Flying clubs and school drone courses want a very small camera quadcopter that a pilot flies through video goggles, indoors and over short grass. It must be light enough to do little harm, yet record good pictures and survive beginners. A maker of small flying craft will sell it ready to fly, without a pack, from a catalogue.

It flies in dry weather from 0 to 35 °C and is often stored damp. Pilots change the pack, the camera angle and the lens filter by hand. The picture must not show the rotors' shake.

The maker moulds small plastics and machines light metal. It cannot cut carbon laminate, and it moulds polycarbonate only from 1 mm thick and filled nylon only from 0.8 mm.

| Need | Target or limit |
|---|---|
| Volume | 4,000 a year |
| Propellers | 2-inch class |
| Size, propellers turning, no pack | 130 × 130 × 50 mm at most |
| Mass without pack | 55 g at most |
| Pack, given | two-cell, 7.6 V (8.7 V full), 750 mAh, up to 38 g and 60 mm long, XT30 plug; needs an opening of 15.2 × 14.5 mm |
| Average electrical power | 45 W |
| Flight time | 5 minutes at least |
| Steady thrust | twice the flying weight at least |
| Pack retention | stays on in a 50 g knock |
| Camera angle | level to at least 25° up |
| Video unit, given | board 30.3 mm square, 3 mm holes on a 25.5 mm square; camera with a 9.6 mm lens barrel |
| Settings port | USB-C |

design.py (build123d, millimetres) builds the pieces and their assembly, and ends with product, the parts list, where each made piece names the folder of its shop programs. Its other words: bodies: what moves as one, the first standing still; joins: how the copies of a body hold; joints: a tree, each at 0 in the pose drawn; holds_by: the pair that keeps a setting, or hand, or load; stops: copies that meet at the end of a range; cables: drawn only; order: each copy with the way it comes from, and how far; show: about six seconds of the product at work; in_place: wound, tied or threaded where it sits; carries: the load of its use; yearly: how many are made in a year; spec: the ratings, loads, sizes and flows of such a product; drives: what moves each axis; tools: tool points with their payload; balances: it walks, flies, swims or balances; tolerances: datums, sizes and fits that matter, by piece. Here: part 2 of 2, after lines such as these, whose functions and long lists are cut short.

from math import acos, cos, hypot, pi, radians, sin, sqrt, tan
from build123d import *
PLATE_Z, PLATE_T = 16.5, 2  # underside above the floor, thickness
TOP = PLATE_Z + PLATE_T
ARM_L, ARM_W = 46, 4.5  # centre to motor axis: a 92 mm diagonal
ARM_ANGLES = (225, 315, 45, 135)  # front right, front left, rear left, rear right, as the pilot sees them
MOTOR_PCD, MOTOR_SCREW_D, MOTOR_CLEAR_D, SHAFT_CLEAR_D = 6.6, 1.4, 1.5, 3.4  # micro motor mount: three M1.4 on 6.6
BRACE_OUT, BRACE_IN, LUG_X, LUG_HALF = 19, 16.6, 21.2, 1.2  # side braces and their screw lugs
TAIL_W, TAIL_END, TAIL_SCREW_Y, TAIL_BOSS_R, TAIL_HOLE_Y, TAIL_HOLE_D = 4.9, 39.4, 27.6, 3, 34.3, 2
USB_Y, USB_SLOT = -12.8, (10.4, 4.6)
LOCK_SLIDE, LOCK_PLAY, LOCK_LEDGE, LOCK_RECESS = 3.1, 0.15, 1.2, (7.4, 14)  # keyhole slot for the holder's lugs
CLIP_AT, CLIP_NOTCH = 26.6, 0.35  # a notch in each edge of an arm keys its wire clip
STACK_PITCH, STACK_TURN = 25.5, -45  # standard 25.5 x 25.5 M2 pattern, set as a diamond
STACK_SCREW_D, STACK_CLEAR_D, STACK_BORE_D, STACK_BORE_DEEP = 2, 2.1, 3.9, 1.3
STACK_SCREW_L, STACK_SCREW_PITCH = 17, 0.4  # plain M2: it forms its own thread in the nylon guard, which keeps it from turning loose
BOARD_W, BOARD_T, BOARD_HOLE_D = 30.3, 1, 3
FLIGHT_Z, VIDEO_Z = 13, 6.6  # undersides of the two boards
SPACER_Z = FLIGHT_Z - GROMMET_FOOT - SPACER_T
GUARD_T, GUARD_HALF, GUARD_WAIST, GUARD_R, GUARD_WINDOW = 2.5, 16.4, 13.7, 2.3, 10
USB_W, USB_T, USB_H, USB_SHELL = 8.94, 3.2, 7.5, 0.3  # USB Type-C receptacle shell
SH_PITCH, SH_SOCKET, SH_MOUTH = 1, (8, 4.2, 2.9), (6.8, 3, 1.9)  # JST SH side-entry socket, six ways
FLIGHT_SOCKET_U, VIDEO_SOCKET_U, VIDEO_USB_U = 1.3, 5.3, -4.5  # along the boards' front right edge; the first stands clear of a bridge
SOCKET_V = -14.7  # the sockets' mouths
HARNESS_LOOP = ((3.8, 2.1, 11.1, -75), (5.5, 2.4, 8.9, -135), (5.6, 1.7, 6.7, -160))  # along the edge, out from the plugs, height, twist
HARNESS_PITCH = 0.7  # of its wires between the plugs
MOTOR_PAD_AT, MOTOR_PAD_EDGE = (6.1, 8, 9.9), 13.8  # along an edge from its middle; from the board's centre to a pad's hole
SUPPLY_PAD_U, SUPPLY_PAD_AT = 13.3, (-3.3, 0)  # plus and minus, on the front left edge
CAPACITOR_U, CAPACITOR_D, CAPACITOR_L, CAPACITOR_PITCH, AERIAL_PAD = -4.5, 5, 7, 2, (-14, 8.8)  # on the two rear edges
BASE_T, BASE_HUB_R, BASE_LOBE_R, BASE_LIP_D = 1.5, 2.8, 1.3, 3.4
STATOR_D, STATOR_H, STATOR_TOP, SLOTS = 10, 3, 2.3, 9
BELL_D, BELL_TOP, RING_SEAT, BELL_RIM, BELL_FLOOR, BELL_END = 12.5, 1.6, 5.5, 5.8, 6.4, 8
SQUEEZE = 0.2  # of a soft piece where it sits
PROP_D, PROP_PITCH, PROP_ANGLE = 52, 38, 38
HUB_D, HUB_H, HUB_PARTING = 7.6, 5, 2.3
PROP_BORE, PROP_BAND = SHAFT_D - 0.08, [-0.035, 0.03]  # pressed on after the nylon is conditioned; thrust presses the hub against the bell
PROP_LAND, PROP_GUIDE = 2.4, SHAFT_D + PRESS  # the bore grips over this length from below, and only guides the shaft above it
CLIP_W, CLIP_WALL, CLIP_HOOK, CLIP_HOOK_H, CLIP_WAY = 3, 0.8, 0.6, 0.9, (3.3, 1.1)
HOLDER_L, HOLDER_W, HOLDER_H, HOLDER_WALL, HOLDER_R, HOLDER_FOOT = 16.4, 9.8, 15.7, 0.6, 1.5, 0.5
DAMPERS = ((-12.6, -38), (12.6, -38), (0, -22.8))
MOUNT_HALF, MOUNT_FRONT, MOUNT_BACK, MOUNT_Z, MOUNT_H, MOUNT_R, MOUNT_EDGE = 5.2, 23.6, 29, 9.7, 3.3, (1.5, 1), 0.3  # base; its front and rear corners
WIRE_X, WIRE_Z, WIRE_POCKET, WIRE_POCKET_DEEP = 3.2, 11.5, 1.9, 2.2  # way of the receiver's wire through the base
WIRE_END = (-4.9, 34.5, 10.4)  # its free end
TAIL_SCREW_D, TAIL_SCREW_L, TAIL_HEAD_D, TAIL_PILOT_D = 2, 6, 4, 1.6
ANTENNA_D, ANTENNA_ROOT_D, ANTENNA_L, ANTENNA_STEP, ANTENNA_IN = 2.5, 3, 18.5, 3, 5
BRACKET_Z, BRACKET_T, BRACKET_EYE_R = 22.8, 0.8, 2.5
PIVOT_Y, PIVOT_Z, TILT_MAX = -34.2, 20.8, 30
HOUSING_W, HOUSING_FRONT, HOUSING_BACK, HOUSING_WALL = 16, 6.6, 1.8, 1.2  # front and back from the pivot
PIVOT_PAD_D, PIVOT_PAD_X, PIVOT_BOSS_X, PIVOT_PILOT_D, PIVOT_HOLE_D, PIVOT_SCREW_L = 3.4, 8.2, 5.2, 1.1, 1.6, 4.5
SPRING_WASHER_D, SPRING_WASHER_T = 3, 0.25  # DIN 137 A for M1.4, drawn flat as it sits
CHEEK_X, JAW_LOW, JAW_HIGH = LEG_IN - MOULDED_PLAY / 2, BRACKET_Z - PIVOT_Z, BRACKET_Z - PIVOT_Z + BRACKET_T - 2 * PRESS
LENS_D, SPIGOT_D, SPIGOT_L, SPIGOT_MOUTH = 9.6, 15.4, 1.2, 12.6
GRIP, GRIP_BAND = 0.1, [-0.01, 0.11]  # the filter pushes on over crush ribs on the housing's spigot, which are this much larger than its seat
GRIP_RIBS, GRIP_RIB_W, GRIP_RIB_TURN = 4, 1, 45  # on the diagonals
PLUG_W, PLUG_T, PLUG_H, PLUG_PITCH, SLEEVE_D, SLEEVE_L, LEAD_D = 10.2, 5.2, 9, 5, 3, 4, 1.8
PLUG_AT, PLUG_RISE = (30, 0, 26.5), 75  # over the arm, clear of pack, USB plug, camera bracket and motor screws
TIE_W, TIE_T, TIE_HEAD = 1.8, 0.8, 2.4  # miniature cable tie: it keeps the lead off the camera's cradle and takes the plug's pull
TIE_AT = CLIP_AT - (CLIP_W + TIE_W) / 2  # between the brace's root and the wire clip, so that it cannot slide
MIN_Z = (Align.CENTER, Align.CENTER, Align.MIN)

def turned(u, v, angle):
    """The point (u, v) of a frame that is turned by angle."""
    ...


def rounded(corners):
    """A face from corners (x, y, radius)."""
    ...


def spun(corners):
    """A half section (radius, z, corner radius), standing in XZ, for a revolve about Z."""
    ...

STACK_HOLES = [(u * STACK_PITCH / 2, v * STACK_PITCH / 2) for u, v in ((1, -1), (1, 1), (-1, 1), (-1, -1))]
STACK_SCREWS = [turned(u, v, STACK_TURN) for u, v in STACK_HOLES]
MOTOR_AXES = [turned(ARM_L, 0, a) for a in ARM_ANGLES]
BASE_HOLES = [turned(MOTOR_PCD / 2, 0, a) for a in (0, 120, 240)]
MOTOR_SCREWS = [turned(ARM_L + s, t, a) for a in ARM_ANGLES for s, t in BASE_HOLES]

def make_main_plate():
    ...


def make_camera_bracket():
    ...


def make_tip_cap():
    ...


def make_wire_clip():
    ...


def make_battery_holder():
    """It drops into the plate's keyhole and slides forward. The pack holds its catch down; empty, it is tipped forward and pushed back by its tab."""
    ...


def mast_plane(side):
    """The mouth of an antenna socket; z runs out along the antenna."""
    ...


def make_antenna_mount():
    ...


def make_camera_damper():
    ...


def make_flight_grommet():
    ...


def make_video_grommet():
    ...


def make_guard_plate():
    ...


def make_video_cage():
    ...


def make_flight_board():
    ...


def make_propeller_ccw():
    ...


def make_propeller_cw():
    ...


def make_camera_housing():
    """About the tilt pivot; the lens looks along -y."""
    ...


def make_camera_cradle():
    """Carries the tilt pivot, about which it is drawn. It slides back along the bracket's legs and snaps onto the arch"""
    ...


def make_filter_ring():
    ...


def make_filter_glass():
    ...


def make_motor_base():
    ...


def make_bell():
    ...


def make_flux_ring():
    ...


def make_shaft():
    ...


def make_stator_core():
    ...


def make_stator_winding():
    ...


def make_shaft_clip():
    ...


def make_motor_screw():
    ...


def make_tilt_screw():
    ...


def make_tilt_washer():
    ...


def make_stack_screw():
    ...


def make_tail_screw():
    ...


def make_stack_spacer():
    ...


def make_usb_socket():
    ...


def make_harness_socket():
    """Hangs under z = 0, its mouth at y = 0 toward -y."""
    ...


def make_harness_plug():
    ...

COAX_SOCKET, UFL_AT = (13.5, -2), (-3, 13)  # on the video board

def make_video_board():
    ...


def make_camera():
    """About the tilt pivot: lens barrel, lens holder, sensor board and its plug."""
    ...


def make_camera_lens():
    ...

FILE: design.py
def make_antenna():
    r, root = ANTENNA_D / 2, ANTENNA_ROOT_D / 2
    with BuildPart() as antenna:
        add(spun([(0, -ANTENNA_IN), (root - 0.3, -ANTENNA_IN), (root, 0.3 - ANTENNA_IN), (root, ANTENNA_STEP, 2), (r, ANTENNA_STEP + 1.2, 2), (r, ANTENNA_L, 0.2),
                  (r - 0.5, ANTENNA_L), (r - 0.5, ANTENNA_L - 2), (0, ANTENNA_L - 2)]))
        revolve(axis=Axis.Z)
    return antenna.part


def make_capacitor():
    """Its two legs lie under z = 0, from y = 0 toward -y."""
    with BuildPart() as can:
        with BuildSketch(Plane.XZ), Locations((0, -0.25)):
            Circle(CAPACITOR_D / 2)
        extrude(amount=-CAPACITOR_L)
        fillet(can.edges().filter_by(GeomType.CIRCLE), 0.3)
        with BuildSketch(Plane.XZ), Locations((0, -0.25)), GridLocations(CAPACITOR_PITCH, 0, 2, 1):
            Circle(0.25)
        extrude(amount=2.4)
    return can.part


def make_battery_plug():
    """The cores enter at z = 0, through a shrunk sleeve on each solder cup."""
    with BuildPart() as plug:
        with BuildSketch(Plane.XY.offset(SLEEVE_L)):
            RectangleRounded(PLUG_W, PLUG_T, 1)
        extrude(amount=PLUG_H)
        with BuildSketch(Plane.XY.offset(SLEEVE_L + PLUG_H)):  # keyed mouth
            w, t = PLUG_W / 2 - 0.6, PLUG_T / 2 - 0.6
            add(rounded([(-w, -t, 0.3), (w, -t, 1.9), (w, t, 1.9), (-w, t, 0.3)]))
        extrude(amount=-5.5, mode=Mode.SUBTRACT)
        with GridLocations(PLUG_PITCH, 0, 2, 1):
            Cylinder(SLEEVE_D / 2, SLEEVE_L, align=MIN_Z)
            Cylinder(1, SLEEVE_L + PLUG_H - 0.8, align=MIN_Z)
    return plug.part


def make_cable_tie():
    """Drawn tight round the arm, its motor leads and both cores, and cut flush at its head."""
    arm, brace, way = ARM_W / 2, BRACE_OUT * sqrt(2) - TIE_AT + TIE_W / 2, CLIP_WAY[0] / 2
    top, under, core = PLATE_T + LEAD_D - SQUEEZE, -CLIP_WAY[1], LEAD_D / 2
    loop = rounded([(-arm, 0, 0), (-way, under, 0.4), (way, under, 0.4), (brace, 0, 0), (brace, PLATE_T, 0), (way, top, core), (-way, top, core), (-arm, PLATE_T, 0)])
    with BuildPart() as tie:
        with Locations((0, -arm - TIE_T - TIE_HEAD / 2, PLATE_T / 2)):
            Box(TIE_HEAD, TIE_HEAD, TIE_HEAD)
        fillet(tie.edges().filter_by(Axis.Y), 0.3)
        with BuildSketch(Plane.YZ):
            add(loop)
            offset(amount=TIE_T)
            add(loop, mode=Mode.SUBTRACT)
        extrude(amount=TIE_W / 2, both=True)
    return tie.part


def on_stack(u, v, z):
    return (*turned(u, v, STACK_TURN), z)


def stacked(u, v, z):
    return Location(on_stack(u, v, z), (0, 0, STACK_TURN))


HANDS = (-1, 1, -1, 1)  # sense of each rotor, seen from above
MOTORS = [Location((x, y, PLATE_Z), (0, 0, a)) for (x, y), a in zip(MOTOR_AXES, ARM_ANGLES)]
PROPS = [Location((x, y, PLATE_Z - BELL_END - HUB_H), (0, 0, hand * PROP_ANGLE)) for (x, y), hand in zip(MOTOR_AXES, HANDS)]
PIVOT = Location((0, PIVOT_Y, PIVOT_Z))
CHEEK_FACES = [Location((side * CHEEK_X, PIVOT_Y, PIVOT_Z), (0, side * 90, 0)) for side in (1, -1)]
FILTER = Location((0, PIVOT_Y - HOUSING_FRONT, PIVOT_Z), (90, 0, 0))
SOCKETS = [stacked(FLIGHT_SOCKET_U, SOCKET_V, FLIGHT_Z), stacked(VIDEO_SOCKET_U, SOCKET_V, VIDEO_Z)]
PLUG = Plane(on_stack(*PLUG_AT), x_dir=on_stack(0, 1, 0), z_dir=on_stack(cos(radians(PLUG_RISE)), 0, sin(radians(PLUG_RISE))))

if __name__ == "__main__":
    tip_cap, wire_clip, damper = make_tip_cap(), make_wire_clip(), make_camera_damper()
    flight_grommet, video_grommet = make_flight_grommet(), make_video_grommet()
    base, core, winding = make_motor_base(), make_stator_core(), make_stator_winding()
    bell, ring, shaft, clip = make_bell(), make_flux_ring(), make_shaft(), make_shaft_clip()
    prop_cw, prop_ccw = make_propeller_cw(), make_propeller_ccw()
    motor_screw, tilt_screw, stack_screw, spacer = make_motor_screw(), make_tilt_screw(), make_stack_screw(), make_stack_spacer()
    usb, socket, plug, tilt_washer = make_usb_socket(), make_harness_socket(), make_harness_plug(), make_tilt_washer()
    assembly = Compound(children=[
        Location((0, 0, PLATE_Z)) * make_main_plate(),  # Main plate-1
        Location((0, 0, TOP)) * make_battery_holder(),  # Battery holder-1
        *[m * tip_cap for m in MOTORS],  # Tip cap
        *[Rot(0, 0, a) * Pos(CLIP_AT, 0, PLATE_Z) * wire_clip for a in ARM_ANGLES],  # Wire clip
        Location() * make_antenna_mount(),  # Antenna mount-1
        Location((0, TAIL_SCREW_Y, TOP)) * make_tail_screw(),  # Tail screw-1
        mast_plane(1).location * make_antenna(),  # Video antenna-1
        *[m * base for m in MOTORS],  # Motor base
        *[m * core for m in MOTORS],  # Stator core
        *[m * winding for m in MOTORS],  # Stator winding
        *[m * bell for m in MOTORS],  # Rotor bell
        *[m * ring for m in MOTORS],  # Flux ring
        *[m * shaft for m in MOTORS],  # Motor shaft
        *[m * clip for m in MOTORS],  # Shaft clip
        *[Location((x, y, TOP)) * motor_screw for x, y in MOTOR_SCREWS],  # Motor screw
        *[place * prop_cw for place in PROPS[0::2]],  # Propeller CW
        *[place * prop_ccw for place in PROPS[1::2]],  # Propeller CCW
        *[Location((x, y, TOP - STACK_BORE_DEEP)) * stack_screw for x, y in STACK_SCREWS],  # Stack screw
        stacked(0, 0, FLIGHT_Z) * make_flight_board(),  # Flight board-1
        Location((0, USB_Y, FLIGHT_Z + BOARD_T)) * usb,  # USB socket-1
        stacked(CAPACITOR_U, BOARD_W / 2 + 0.4, FLIGHT_Z) * make_capacitor(),  # Capacitor-1
        SOCKETS[0] * socket,  # Harness socket-1
        *[stacked(u, v, FLIGHT_Z) * flight_grommet for u, v in STACK_HOLES],  # Flight grommet
        *[stacked(u, v, SPACER_Z) * spacer for u, v in STACK_HOLES],  # Stack spacer
        stacked(0, 0, VIDEO_Z) * make_video_board(),  # Video board-1
        stacked(VIDEO_USB_U, USB_H - BOARD_W / 2, VIDEO_Z - USB_T / 2) * Rot(90, 0, 0) * usb,  # Video USB socket-1
        SOCKETS[1] * socket,  # Video harness socket-1
        *[place * plug for place in SOCKETS],  # Harness plug
        *[stacked(u, v, VIDEO_Z) * video_grommet for u, v in STACK_HOLES],  # Video grommet
        stacked(0, 0, GUARD_T) * make_video_cage(),  # Video cage-1
        stacked(0, 0, 0) * make_guard_plate(),  # Guard plate-1
        *[Location((x, y, PLATE_Z)) * damper for x, y in DAMPERS],  # Camera damper
        Location((0, 0, BRACKET_Z)) * make_camera_bracket(),  # Camera bracket-1
        PIVOT * make_camera_cradle(),  # Camera cradle-1
        PIVOT * make_camera_housing(),  # Camera housing-1
        PIVOT * make_camera(),  # Camera-1
        PIVOT * make_camera_lens(),  # Camera lens-1
        FILTER * make_filter_ring(),  # Filter ring-1
        FILTER * make_filter_glass(),  # Filter glass-1
        *[place * tilt_washer for place in CHEEK_FACES],  # Tilt spring washer
        *[place * Pos(0, 0, SPRING_WASHER_T) * tilt_screw for place in CHEEK_FACES],  # Tilt screw
        PLUG.location * make_battery_plug(),  # Battery plug-1
        stacked(TIE_AT, 0, PLATE_Z) * make_cable_tie(),  # Cable tie-1
    ])

UP, DOWN, RED = [0, 0, 1], [0, 0, -1], "#b02c2c"
RIB_CREST = turned((SPIGOT_D + GRIP) / 2, 0, GRIP_RIB_TURN)
ROTORS = ("front right rotor", "front left rotor", "rear left rotor", "rear right rotor")
FIXED, TURNING = ("Motor base", "Stator core", "Stator winding"), ("Rotor bell", "Flux ring", "Motor shaft", "Shaft clip")  # parts of a motor
MOTOR_UNIT = "brushless outrunner motor 1003, 14800 KV, 9 slots 12 poles, ball bearings, balanced, 7.6 V 12 A peak"
TILT_SCREW = "cross-recessed thread-forming screw 1.4 x 4.5 with captive curved spring washer DIN 137 A, 0.45 high when free"
VIDEO_UNIT, CAMERA_UNIT = "digital HD video transmitter board 30 x 30, 5.8 GHz, 3.7 to 13.2 V 5 W", "HD camera module 4K/60 with wide-angle lens"


def copies(piece, first, last=None):
    return [f"{piece}-{n}" for n in range(first, (last or first) + 1)]


def share(piece, k, each=1):
    """The copies of a piece that belong to motor k."""
    return copies(piece, k * each + 1, (k + 1) * each)


def propeller_of(k):
    return f"Propeller {'CCW' if HANDS[k] > 0 else 'CW'}-{k // 2 + 1}"


def thread(male, d, pitch, z0, z1, x=0, y=0):
    return {"male": male, "d": d, "pitch": pitch, "from": [x, y, z0], "to": [x, y, z1]}


def made(folder, material, finish, **more):
    return {"folder": folder, "material": material, "finish": finish, **more}


def bought(name, material, finish, grams, **more):
    return {"bought": name, "material": material, "finish": finish, "grams": grams, **more}


def put(names, way, travel):
    return {"put": [names] if isinstance(names, str) else names, "from": list(way), "travel": travel}


def motor_steps(k):
    return [put([c for piece in FIXED + TURNING for c in share(piece, k)], DOWN, 15), put(share("Motor screw", k, 3), UP, 8)]


def cable(d, colour, *points, first="frame"):
    """A cable through points, each heading from the one before to the one after."""
    ways = [list((Vector(b) - Vector(a)).normalized()) for a, b in zip([points[0], *points], [*points[1:], points[-1]])]
    return {"d": d, "finish": colour, "through": [[first if k == 0 else "frame", list(p), way] for k, (p, way) in enumerate(zip(points, ways))]}

def motor_leads():
    """Three phases from each winding, under the arm and through its clip, to the pads beside the nearer side corner."""
    z, pad_z = PLATE_Z - 0.55, FLIGHT_Z + BOARD_T + 0.45
    for angle, side in zip(ARM_ANGLES, (-1, 1, -1, 1)):
        for t, pad in zip((-1, 0, 1), MOTOR_PAD_AT):
            way = [(ARM_L - 3.4, t, PLATE_Z - 1.4), (ARM_L - 6, t, z - 0.2), (ARM_L - 9, t, z), (CLIP_AT + 3, t, z), (CLIP_AT - 2.5, t, z),
                   (19.5 + 0.8 * t, 2.6 + 1.3 * t, z - 0.2), (16.6 + 0.4 * t, pad - 1.2, pad_z + 0.5), (MOTOR_PAD_EDGE, pad, pad_z)]
            yield cable(0.9, "black rubber", *[(*turned(s, side * across, angle), height) for s, across, height in way])


def harness():
    """A half loop over the cage's rim, with a half twist: the video board has its supply way at the other end of the socket."""
    high, low = [(u, 0, z - SH_SOCKET[2] / 2, twist) for u, z, twist in ((FLIGHT_SOCKET_U, FLIGHT_Z, 0), (VIDEO_SOCKET_U, VIDEO_Z, -180))]
    rows = [high, *HARNESS_LOOP, low]
    middle = [Vector(u, SOCKET_V - 0.6 - out, z) for u, out, z, _ in rows]
    ahead = [Axis((0, 0, 0), (0, b.Y - a.Y, b.Z - a.Z)) for a, b in zip([middle[0], *middle], [*middle[1:], middle[-1]])]
    across = [Vector(HARNESS_PITCH if out else SH_PITCH, 0).rotate(axis, twist) for (_, out, _, twist), axis in zip(rows, ahead)]
    for k, colour in enumerate(("#d8d870", "black", "#e8e8e8", "#8cb8e0", "black", RED)):  # S.Bus, signal ground, two serial lines, ground, supply
        yield cable(0.6, f"{colour} rubber", *[on_stack(*(point + step * (k - 2.5))) for point, step in zip(middle, across)])


def power_lead():
    """Out of its plated holes under the front left edge, up through the fork's window, and under the tie on the arm to the plug."""
    core = LEAD_D / 2
    rise = ((15.2, FLIGHT_Z - core), (16.6, 13.1), (17.4, 15.3), (17.9, 18.1), (18.9, 20), (20.8, 20.3), (TIE_AT, TOP + core), (27.5, 20.6))  # along the arm, height
    red, black = (-4.8, -6.1, -7.2, -6.9, -5.1, -2.7, -core, -1.1), (-1.7, -3.4, -4.5, -4.1, -2.2, -0.3, core, 1.6)  # across the arm
    for colour, pad, across, side in zip((RED, "black"), SUPPLY_PAD_AT, (red, black), (-1, 1)):
        free = [PLUG.from_local_coords((side * PLUG_PITCH / 2, 0, z)) for z in (-2.5, 0)]
        yield cable(LEAD_D, f"{colour} rubber", on_stack(SUPPLY_PAD_U, pad, FLIGHT_Z - core), *[on_stack(u, v, z) for (u, z), v in zip(rise, across)], *map(tuple, free))


product = {
    "name": "Ultralight 2-inch pusher FPV quadcopter",
    "yearly": 4000,
    "balances": True,
    "pieces": {
        "Main plate": made("main_plate", "aluminium 7075-T6", "#3c3c3e anodised"),
        "Camera bracket": made("camera_bracket", "aluminium 7075-T6", "#3c3c3e anodised"),
        "Battery holder": made("battery_holder", "TPU", "#222223 plastic"),
        "Tip cap": made("tip_cap", "TPU", "#333335 plastic"),
        "Wire clip": made("wire_clip", "TPU", "#2a2a2b plastic"),
        "Antenna mount": made("antenna_mount", "TPU", "#2c2c2d plastic"),
        "Camera damper": made("camera_damper", "silicone", "#333334 rubber"),  # 30 Shore A
        "Flight grommet": made("flight_grommet", "silicone", "#8c8c8c rubber"),
        "Video grommet": made("video_grommet", "silicone", "#7c7c7c rubber"),
        "Video cage": made("video_cage", "TPU", "#262627 plastic"),
        "Guard plate": made("guard_plate", "PA6", "#303032 plastic"),
        "Propeller CW": made("propeller_cw", "PA6", "#17181a plastic"),
        "Propeller CCW": made("propeller_ccw", "PA6", "#17181a plastic"),
        "Camera housing": made("camera_housing", "ABS", "#2c2c2d plastic"),
        "Camera cradle": made("camera_cradle", "PA6", "#2c2c2d plastic"),
        "Filter ring": made("filter_ring", "aluminium 6061-T6", "black anodised"),
        "Flight board": made("flight_board", "FR4", "white plastic"),
        "Motor base": bought(MOTOR_UNIT, "aluminium", "#6a1b9a anodised", 0.55, threads=[thread(False, MOTOR_SCREW_D, 0.3, 0, -BASE_T, x, y) for x, y in BASE_HOLES]),
        "Stator core": bought(MOTOR_UNIT, "silicon steel", "#5f7f62 paint", 0.75),
        "Stator winding": bought(MOTOR_UNIT, "copper", "copper", 0.6),
        "Rotor bell": bought(MOTOR_UNIT, "aluminium", "#e0a82e anodised", 0.46),
        "Flux ring": bought(MOTOR_UNIT, "steel and neodymium", "nickel", 0.65),
        "Motor shaft": bought(MOTOR_UNIT, "hardened stainless steel", "stainless steel", 0.18),
        "Shaft clip": bought(MOTOR_UNIT, "spring steel", "stainless steel", 0.01),
        "Motor screw": bought("cross-recessed low-head screw M1.4 x 3.5 with locking patch", "steel", "blackened steel", 0.06, threads=[thread(True, MOTOR_SCREW_D, 0.3, 0, -PLATE_T - BASE_T)]),
        "Tilt screw": bought(TILT_SCREW, "steel", "blackened steel", 0.07, threads=[thread(True, MOTOR_SCREW_D, -0.45, 0, -PIVOT_SCREW_L)]),
        "Tilt spring washer": bought(TILT_SCREW, "spring steel", "blackened steel", 0.01),
        "Tail screw": bought("countersunk socket thread-forming screw 2 x 6", "steel", "blackened steel", 0.17, threads=[thread(True, TAIL_SCREW_D, -0.6, -1, -TAIL_SCREW_L)]),
        "Stack screw": bought("button-head socket screw M2 x 17", "stainless steel", "stainless steel", 0.38, threads=[thread(True, STACK_SCREW_D, -STACK_SCREW_PITCH, 0, -STACK_SCREW_L)]),
        "Stack spacer": bought("nylon hexagon spacer 4 x 1.6, plain bore 2.1", "PA6", "#606060 plastic", 0.02),
        "USB socket": bought("USB-C receptacle, upright, 7.5 high", "stainless steel", "stainless steel", 0.5),
        "Harness socket": bought("JST SH socket, 6 ways, side entry", "PA6", "#e8e4d4 plastic", 0.12),
        "Harness plug": bought("JST SH plug, 6 ways", "PA6", "#e8e4d4 plastic", 0.06),
        "Video board": bought(VIDEO_UNIT, "FR4 with steel shields", "#141414 paint", 4.6),
        "Video USB socket": bought(VIDEO_UNIT, "stainless steel", "blackened steel", 0.4),
        "Video harness socket": bought(VIDEO_UNIT, "PA6", "black plastic", 0.1),
        "Video antenna": bought("sleeved brass dipole antenna 5.8 GHz, 3 dBi, with U.FL lead", "brass", "#1c1c1c plastic", 0.7),
        "Camera": bought(CAMERA_UNIT, "plastic and FR4", "#1d3028 plastic", 3),
        "Camera lens": bought(CAMERA_UNIT, "glass", "#2f7d5c plastic", 0.03),
        "Filter glass": bought("UV filter glass 14 x 0.5", "glass", "clear", 0.19),
        "Capacitor": bought("low-ESR electrolytic capacitor 100 uF 16 V, 5 x 7", "aluminium", "black plastic", 0.3),
        "Battery plug": bought("XT30 male battery plug on a 20 AWG silicone lead, 15 A steady, 30 A burst", "PA6 and brass", "black plastic", 1.6),
        "Cable tie": bought("miniature nylon cable tie 71 x 1.8, 36 N", "PA6", "black plastic", 0.05),
    },
    "bodies": {
        "frame": ["Main plate-1"],
        **{name: [propeller_of(k), *[c for piece in TURNING for c in share(piece, k)]] for k, name in enumerate(ROTORS)},
        "camera": ["Camera housing-1", "Camera-1", "Camera lens-1", "Filter ring-1", "Filter glass-1", *copies("Tilt screw", 1, 2), *copies("Tilt spring washer", 1, 2)],
    },
    "joins": [
        *[[propeller_of(k), f"Motor shaft-{k + 1}", "press"] for k in range(4)],
        *[[c, "Main plate-1", "snap"] for c in ["Battery holder-1", *copies("Tip cap", 1, 4), *copies("Wire clip", 1, 4), *copies("Camera damper", 1, 3)]],
        *[[c, "Camera bracket-1", "snap"] for c in ["Camera cradle-1", *copies("Camera damper", 1, 3)]],
        *[[c, "Flight board-1", "snap"] for c in copies("Flight grommet", 1, 4)],
        *[[c, "Video board-1", "snap"] for c in copies("Video grommet", 1, 4)],
        ["USB socket-1", "Flight board-1", "solder"], ["Harness socket-1", "Flight board-1", "solder"],
        ["Harness plug-1", "Harness socket-1", "press"], ["Harness plug-2", "Video harness socket-1", "press"],  # friction locks that part by hand
        ["Video antenna-1", "Antenna mount-1", "press"], ["Capacitor-1", "Flight board-1", "solder"], ["Video USB socket-1", "Video board-1", "solder"],
        ["Camera-1", "Camera housing-1", "glue"], ["Camera lens-1", "Camera-1", "glue"], ["Filter glass-1", "Filter ring-1", "glue"],
        ["Cable tie-1", "Main plate-1", "tie"],
        ["Filter ring-1", "Camera housing-1", "press"],  # pushed on and pulled off by hand, to swap it for a neutral density filter
    ],
    "joints": [
        *[{"name": name, "type": "hinge", "on": "frame", "moves": name, "at": [x, y, PLATE_Z - STATOR_TOP - STATOR_H / 2], "axis": UP} for name, (x, y) in zip(ROTORS, MOTOR_AXES)],
        {"name": "camera tilt", "type": "hinge", "on": "frame", "moves": "camera", "at": [0, PIVOT_Y, PIVOT_Z], "axis": [-1, 0, 0], "range": [0, TILT_MAX],
         "holds_by": ["Camera cradle-1", "Camera housing-1"]},
    ],
    "stops": [{"joint": "camera tilt", "at": end, "between": ["Camera housing-1", "Camera cradle-1"]} for end in (0, TILT_MAX)],
    # Direct drive at 0.65 mN m per ampere: an estimated 4.5 A steady, which turns the propeller at 38,000 rpm; 50,000 rpm in bursts at 8 A; the bridge's 12 A as peak.
    "drives": [{"joint": name, "by": [f"Stator core-{k + 1}", f"Flux ring-{k + 1}"], "rated": 0.003, "peak": 0.0077, "speed": 300000, "brake": False} for k, name in enumerate(ROTORS)],
    "tools": [{"on": "Battery holder-1", "at": [0, 0, TOP + HOLDER_FOOT + HOLDER_H / 2], "payload_kg": 0.038}],
    # Rails: VBAT, 2S pack through the XT30 plug and power lead, 7.6 V (8.7 V full); the capacitor lies across it.
    #   VBAT feeds the four bridges (three leads to each motor, no encoder, electrical braking) and the video board (harness, 0.7 A).
    #   A bridge steps the voltage down, so the pack gives less than the phases carry: 6 A on average, 11 A with all rotors at their rated torque.
    #   The controller reads the shunt and cuts the throttle to hold the pack to 20 A, which the board bears steadily and plug and lead for a burst.
    #   +5V_PACK, step-down converter, 1 A, feeds +3V3_MOTORS, 0.1 A: the four motor controllers.
    #   +5V, through a diode each from +5V_PACK and USB, feeds +3V3, 0.2 A: controller, inertial sensor, barometer, log memory, receiver. USB feeds nothing else.
    #   Stop: disarming by radio, or loss of the link, shuts all bridges; pulling the plug isolates bridges and video board. It has no fuse.
    "cables": [
        *motor_leads(), *harness(), *power_lead(),
        cable(1.1, "#404040 rubber", (-2.5, PIVOT_Y + HOUSING_BACK + 1.6, PIVOT_Z - 2.5), (-2.4, -29.6, 14.8), (-0.5, -27, 11.5), (2.4, -22.8, 8.6), (5.4, -19.5, 6.4),
              (8.3, -16, 5.4), on_stack(COAX_SOCKET[0] + 1.3, COAX_SOCKET[1], 5.3), first="camera"),
        cable(0.8, "black rubber", *[tuple(mast_plane(1).from_local_coords((x, 0, z))) for x, z in ((0, -ANTENNA_IN), (0.2, -8))],
              (7.2, 24.3, 14.3), (9.2, 22.5, 11.6), (10.2, 19, 9.7), (9.2, 15, 9.5), on_stack(UFL_AT[0], UFL_AT[1] + 1, VIDEO_Z + BOARD_T + 1.7)),
        # The receiver's wire is shorter than a quarter wave; a coil on the board tunes it.
        cable(0.4, "#808080 rubber", on_stack(*AERIAL_PAD, FLIGHT_Z - 0.25), (-WIRE_X - 0.4, 18.5, FLIGHT_Z - 0.7),
              *[(-WIRE_X, y, WIRE_Z) for y in (MOUNT_FRONT - 2, MOUNT_FRONT, MOUNT_BACK - 1, MOUNT_BACK)], WIRE_END),
    ],
    "order": [
        {"put": ["Main plate-1"]},
        *[put(share("Tip cap", k), (*turned(1, 0, a), 0), 8) for k, a in enumerate(ARM_ANGLES)],
        put(copies("Camera damper", 1, 3), UP, 8),
        put(copies("Stack screw", 1, 4), UP, 22),
        # Motor leads, power lead and receiver wire are soldered to the board on the bench; the motors follow it on their leads,
        # and the battery plug goes through the fork's window.
        {"group": "flight board", "steps": [{"put": ["Flight board-1"]}, put("USB socket-1", UP, 5), put(["Harness socket-1", "Capacitor-1"], DOWN, 8), put(copies("Flight grommet", 1, 4), UP, 8)]},
        put("@flight board", DOWN, 25), put("Battery plug-1", UP, 20),
        *[step for k in range(4) for step in motor_steps(k)],
        put(copies("Wire clip", 1, 4), DOWN, 8),
        {"put": ["Cable tie-1"], "in_place": "tied"},
        put(copies("Stack spacer", 1, 4), DOWN, 14),
        # The antenna goes into its socket plug and lead first. Its plug is then pressed onto the video board before that goes up,
        # and the mount hangs on the lead until it is screwed to the tail.
        {"group": "tail", "steps": [{"put": ["Antenna mount-1"]}, put("Video antenna-1", mast_plane(1).z_dir, 8)]},
        {"group": "video board", "steps": [{"put": ["Video board-1", "Video USB socket-1", "Video harness socket-1"]}, put(copies("Video grommet", 1, 4), UP, 8)]},
        put("@video board", DOWN, 14), put("Video cage-1", DOWN, 12), put("Guard plate-1", DOWN, 6),  # the stack screws draw it up until the grommets are squeezed
        put(copies("Harness plug", 1, 2), on_stack(0, -1, 0), 6),  # both ends together, over the cage's rim and through its window
        put("@tail", DOWN, 30), put("Tail screw-1", UP, 8),
        {"group": "filter", "steps": [{"put": ["Filter ring-1"]}, put("Filter glass-1", (0, 1, 0), 5)]},
        {"group": "camera", "steps": [{"put": ["Camera housing-1"]}, put(["Camera-1", "Camera lens-1"], (0, 1, 0), 12), put("@filter", (0, -1, 0), 5), put("Camera cradle-1", (0, 1, 0), 12),
                                      *[put([f"Tilt screw-{n}", f"Tilt spring washer-{n}"], (side, 0, 0), 6) for n, side in ((1, 1), (2, -1))]]},
        {"group": "bracket", "steps": [{"put": ["Camera bracket-1"]}, put("@camera", (0, -1, 0), 22)]},
        put("@bracket", UP, 14),  # the camera's cable then goes through the cage's window into its socket
        {"put": ["Battery holder-1"], "path": [[0, LOCK_SLIDE, 0], [0, 0, 8]]},
        put([propeller_of(k) for k in range(4)], DOWN, 8),
    ],
    "show": [
        {"move": {"camera tilt": 25}, "seconds": 1},
        {"move": {name: hand * 360 for name, hand in zip(ROTORS, HANDS)}, "seconds": 1.5},
        {"move": {name: hand * 2880 for name, hand in zip(ROTORS, HANDS)}, "seconds": 3, "steady": True},
        {"move": {"camera tilt": 0}, "seconds": 0.8},
    ],
    "tolerances": {
        **{name: {"features": [{"at": [PROP_BORE / 2, 0, PROP_LAND / 2], "size": PROP_BAND}]} for name in ("Propeller CW", "Propeller CCW")},
        "Camera housing": {"features": [{"at": [RIB_CREST[0], -HOUSING_FRONT - SPIGOT_L / 2, RIB_CREST[1]], "size": GRIP_BAND}]},
        "Filter ring": {"features": [{"at": [SPIGOT_D / 2, 0, SPIGOT_L / 2], "size": "H8"}]},
    },
    "carries": [{"on": ["Battery holder-1"], "newtons": 1.5}],  # the 38 g pack at 4 g
    "spec": {"grams": 47.6, "volts": 7.6, "watts": 45, "size": [None, None, 41.5],
             "loads": [{"on": "Battery holder-1", "newtons": 19, "way": UP, "at": [0, 0, TOP + HOLDER_FOOT + HOLDER_WALL]}]},  # the pack in a knock of 50 g
}
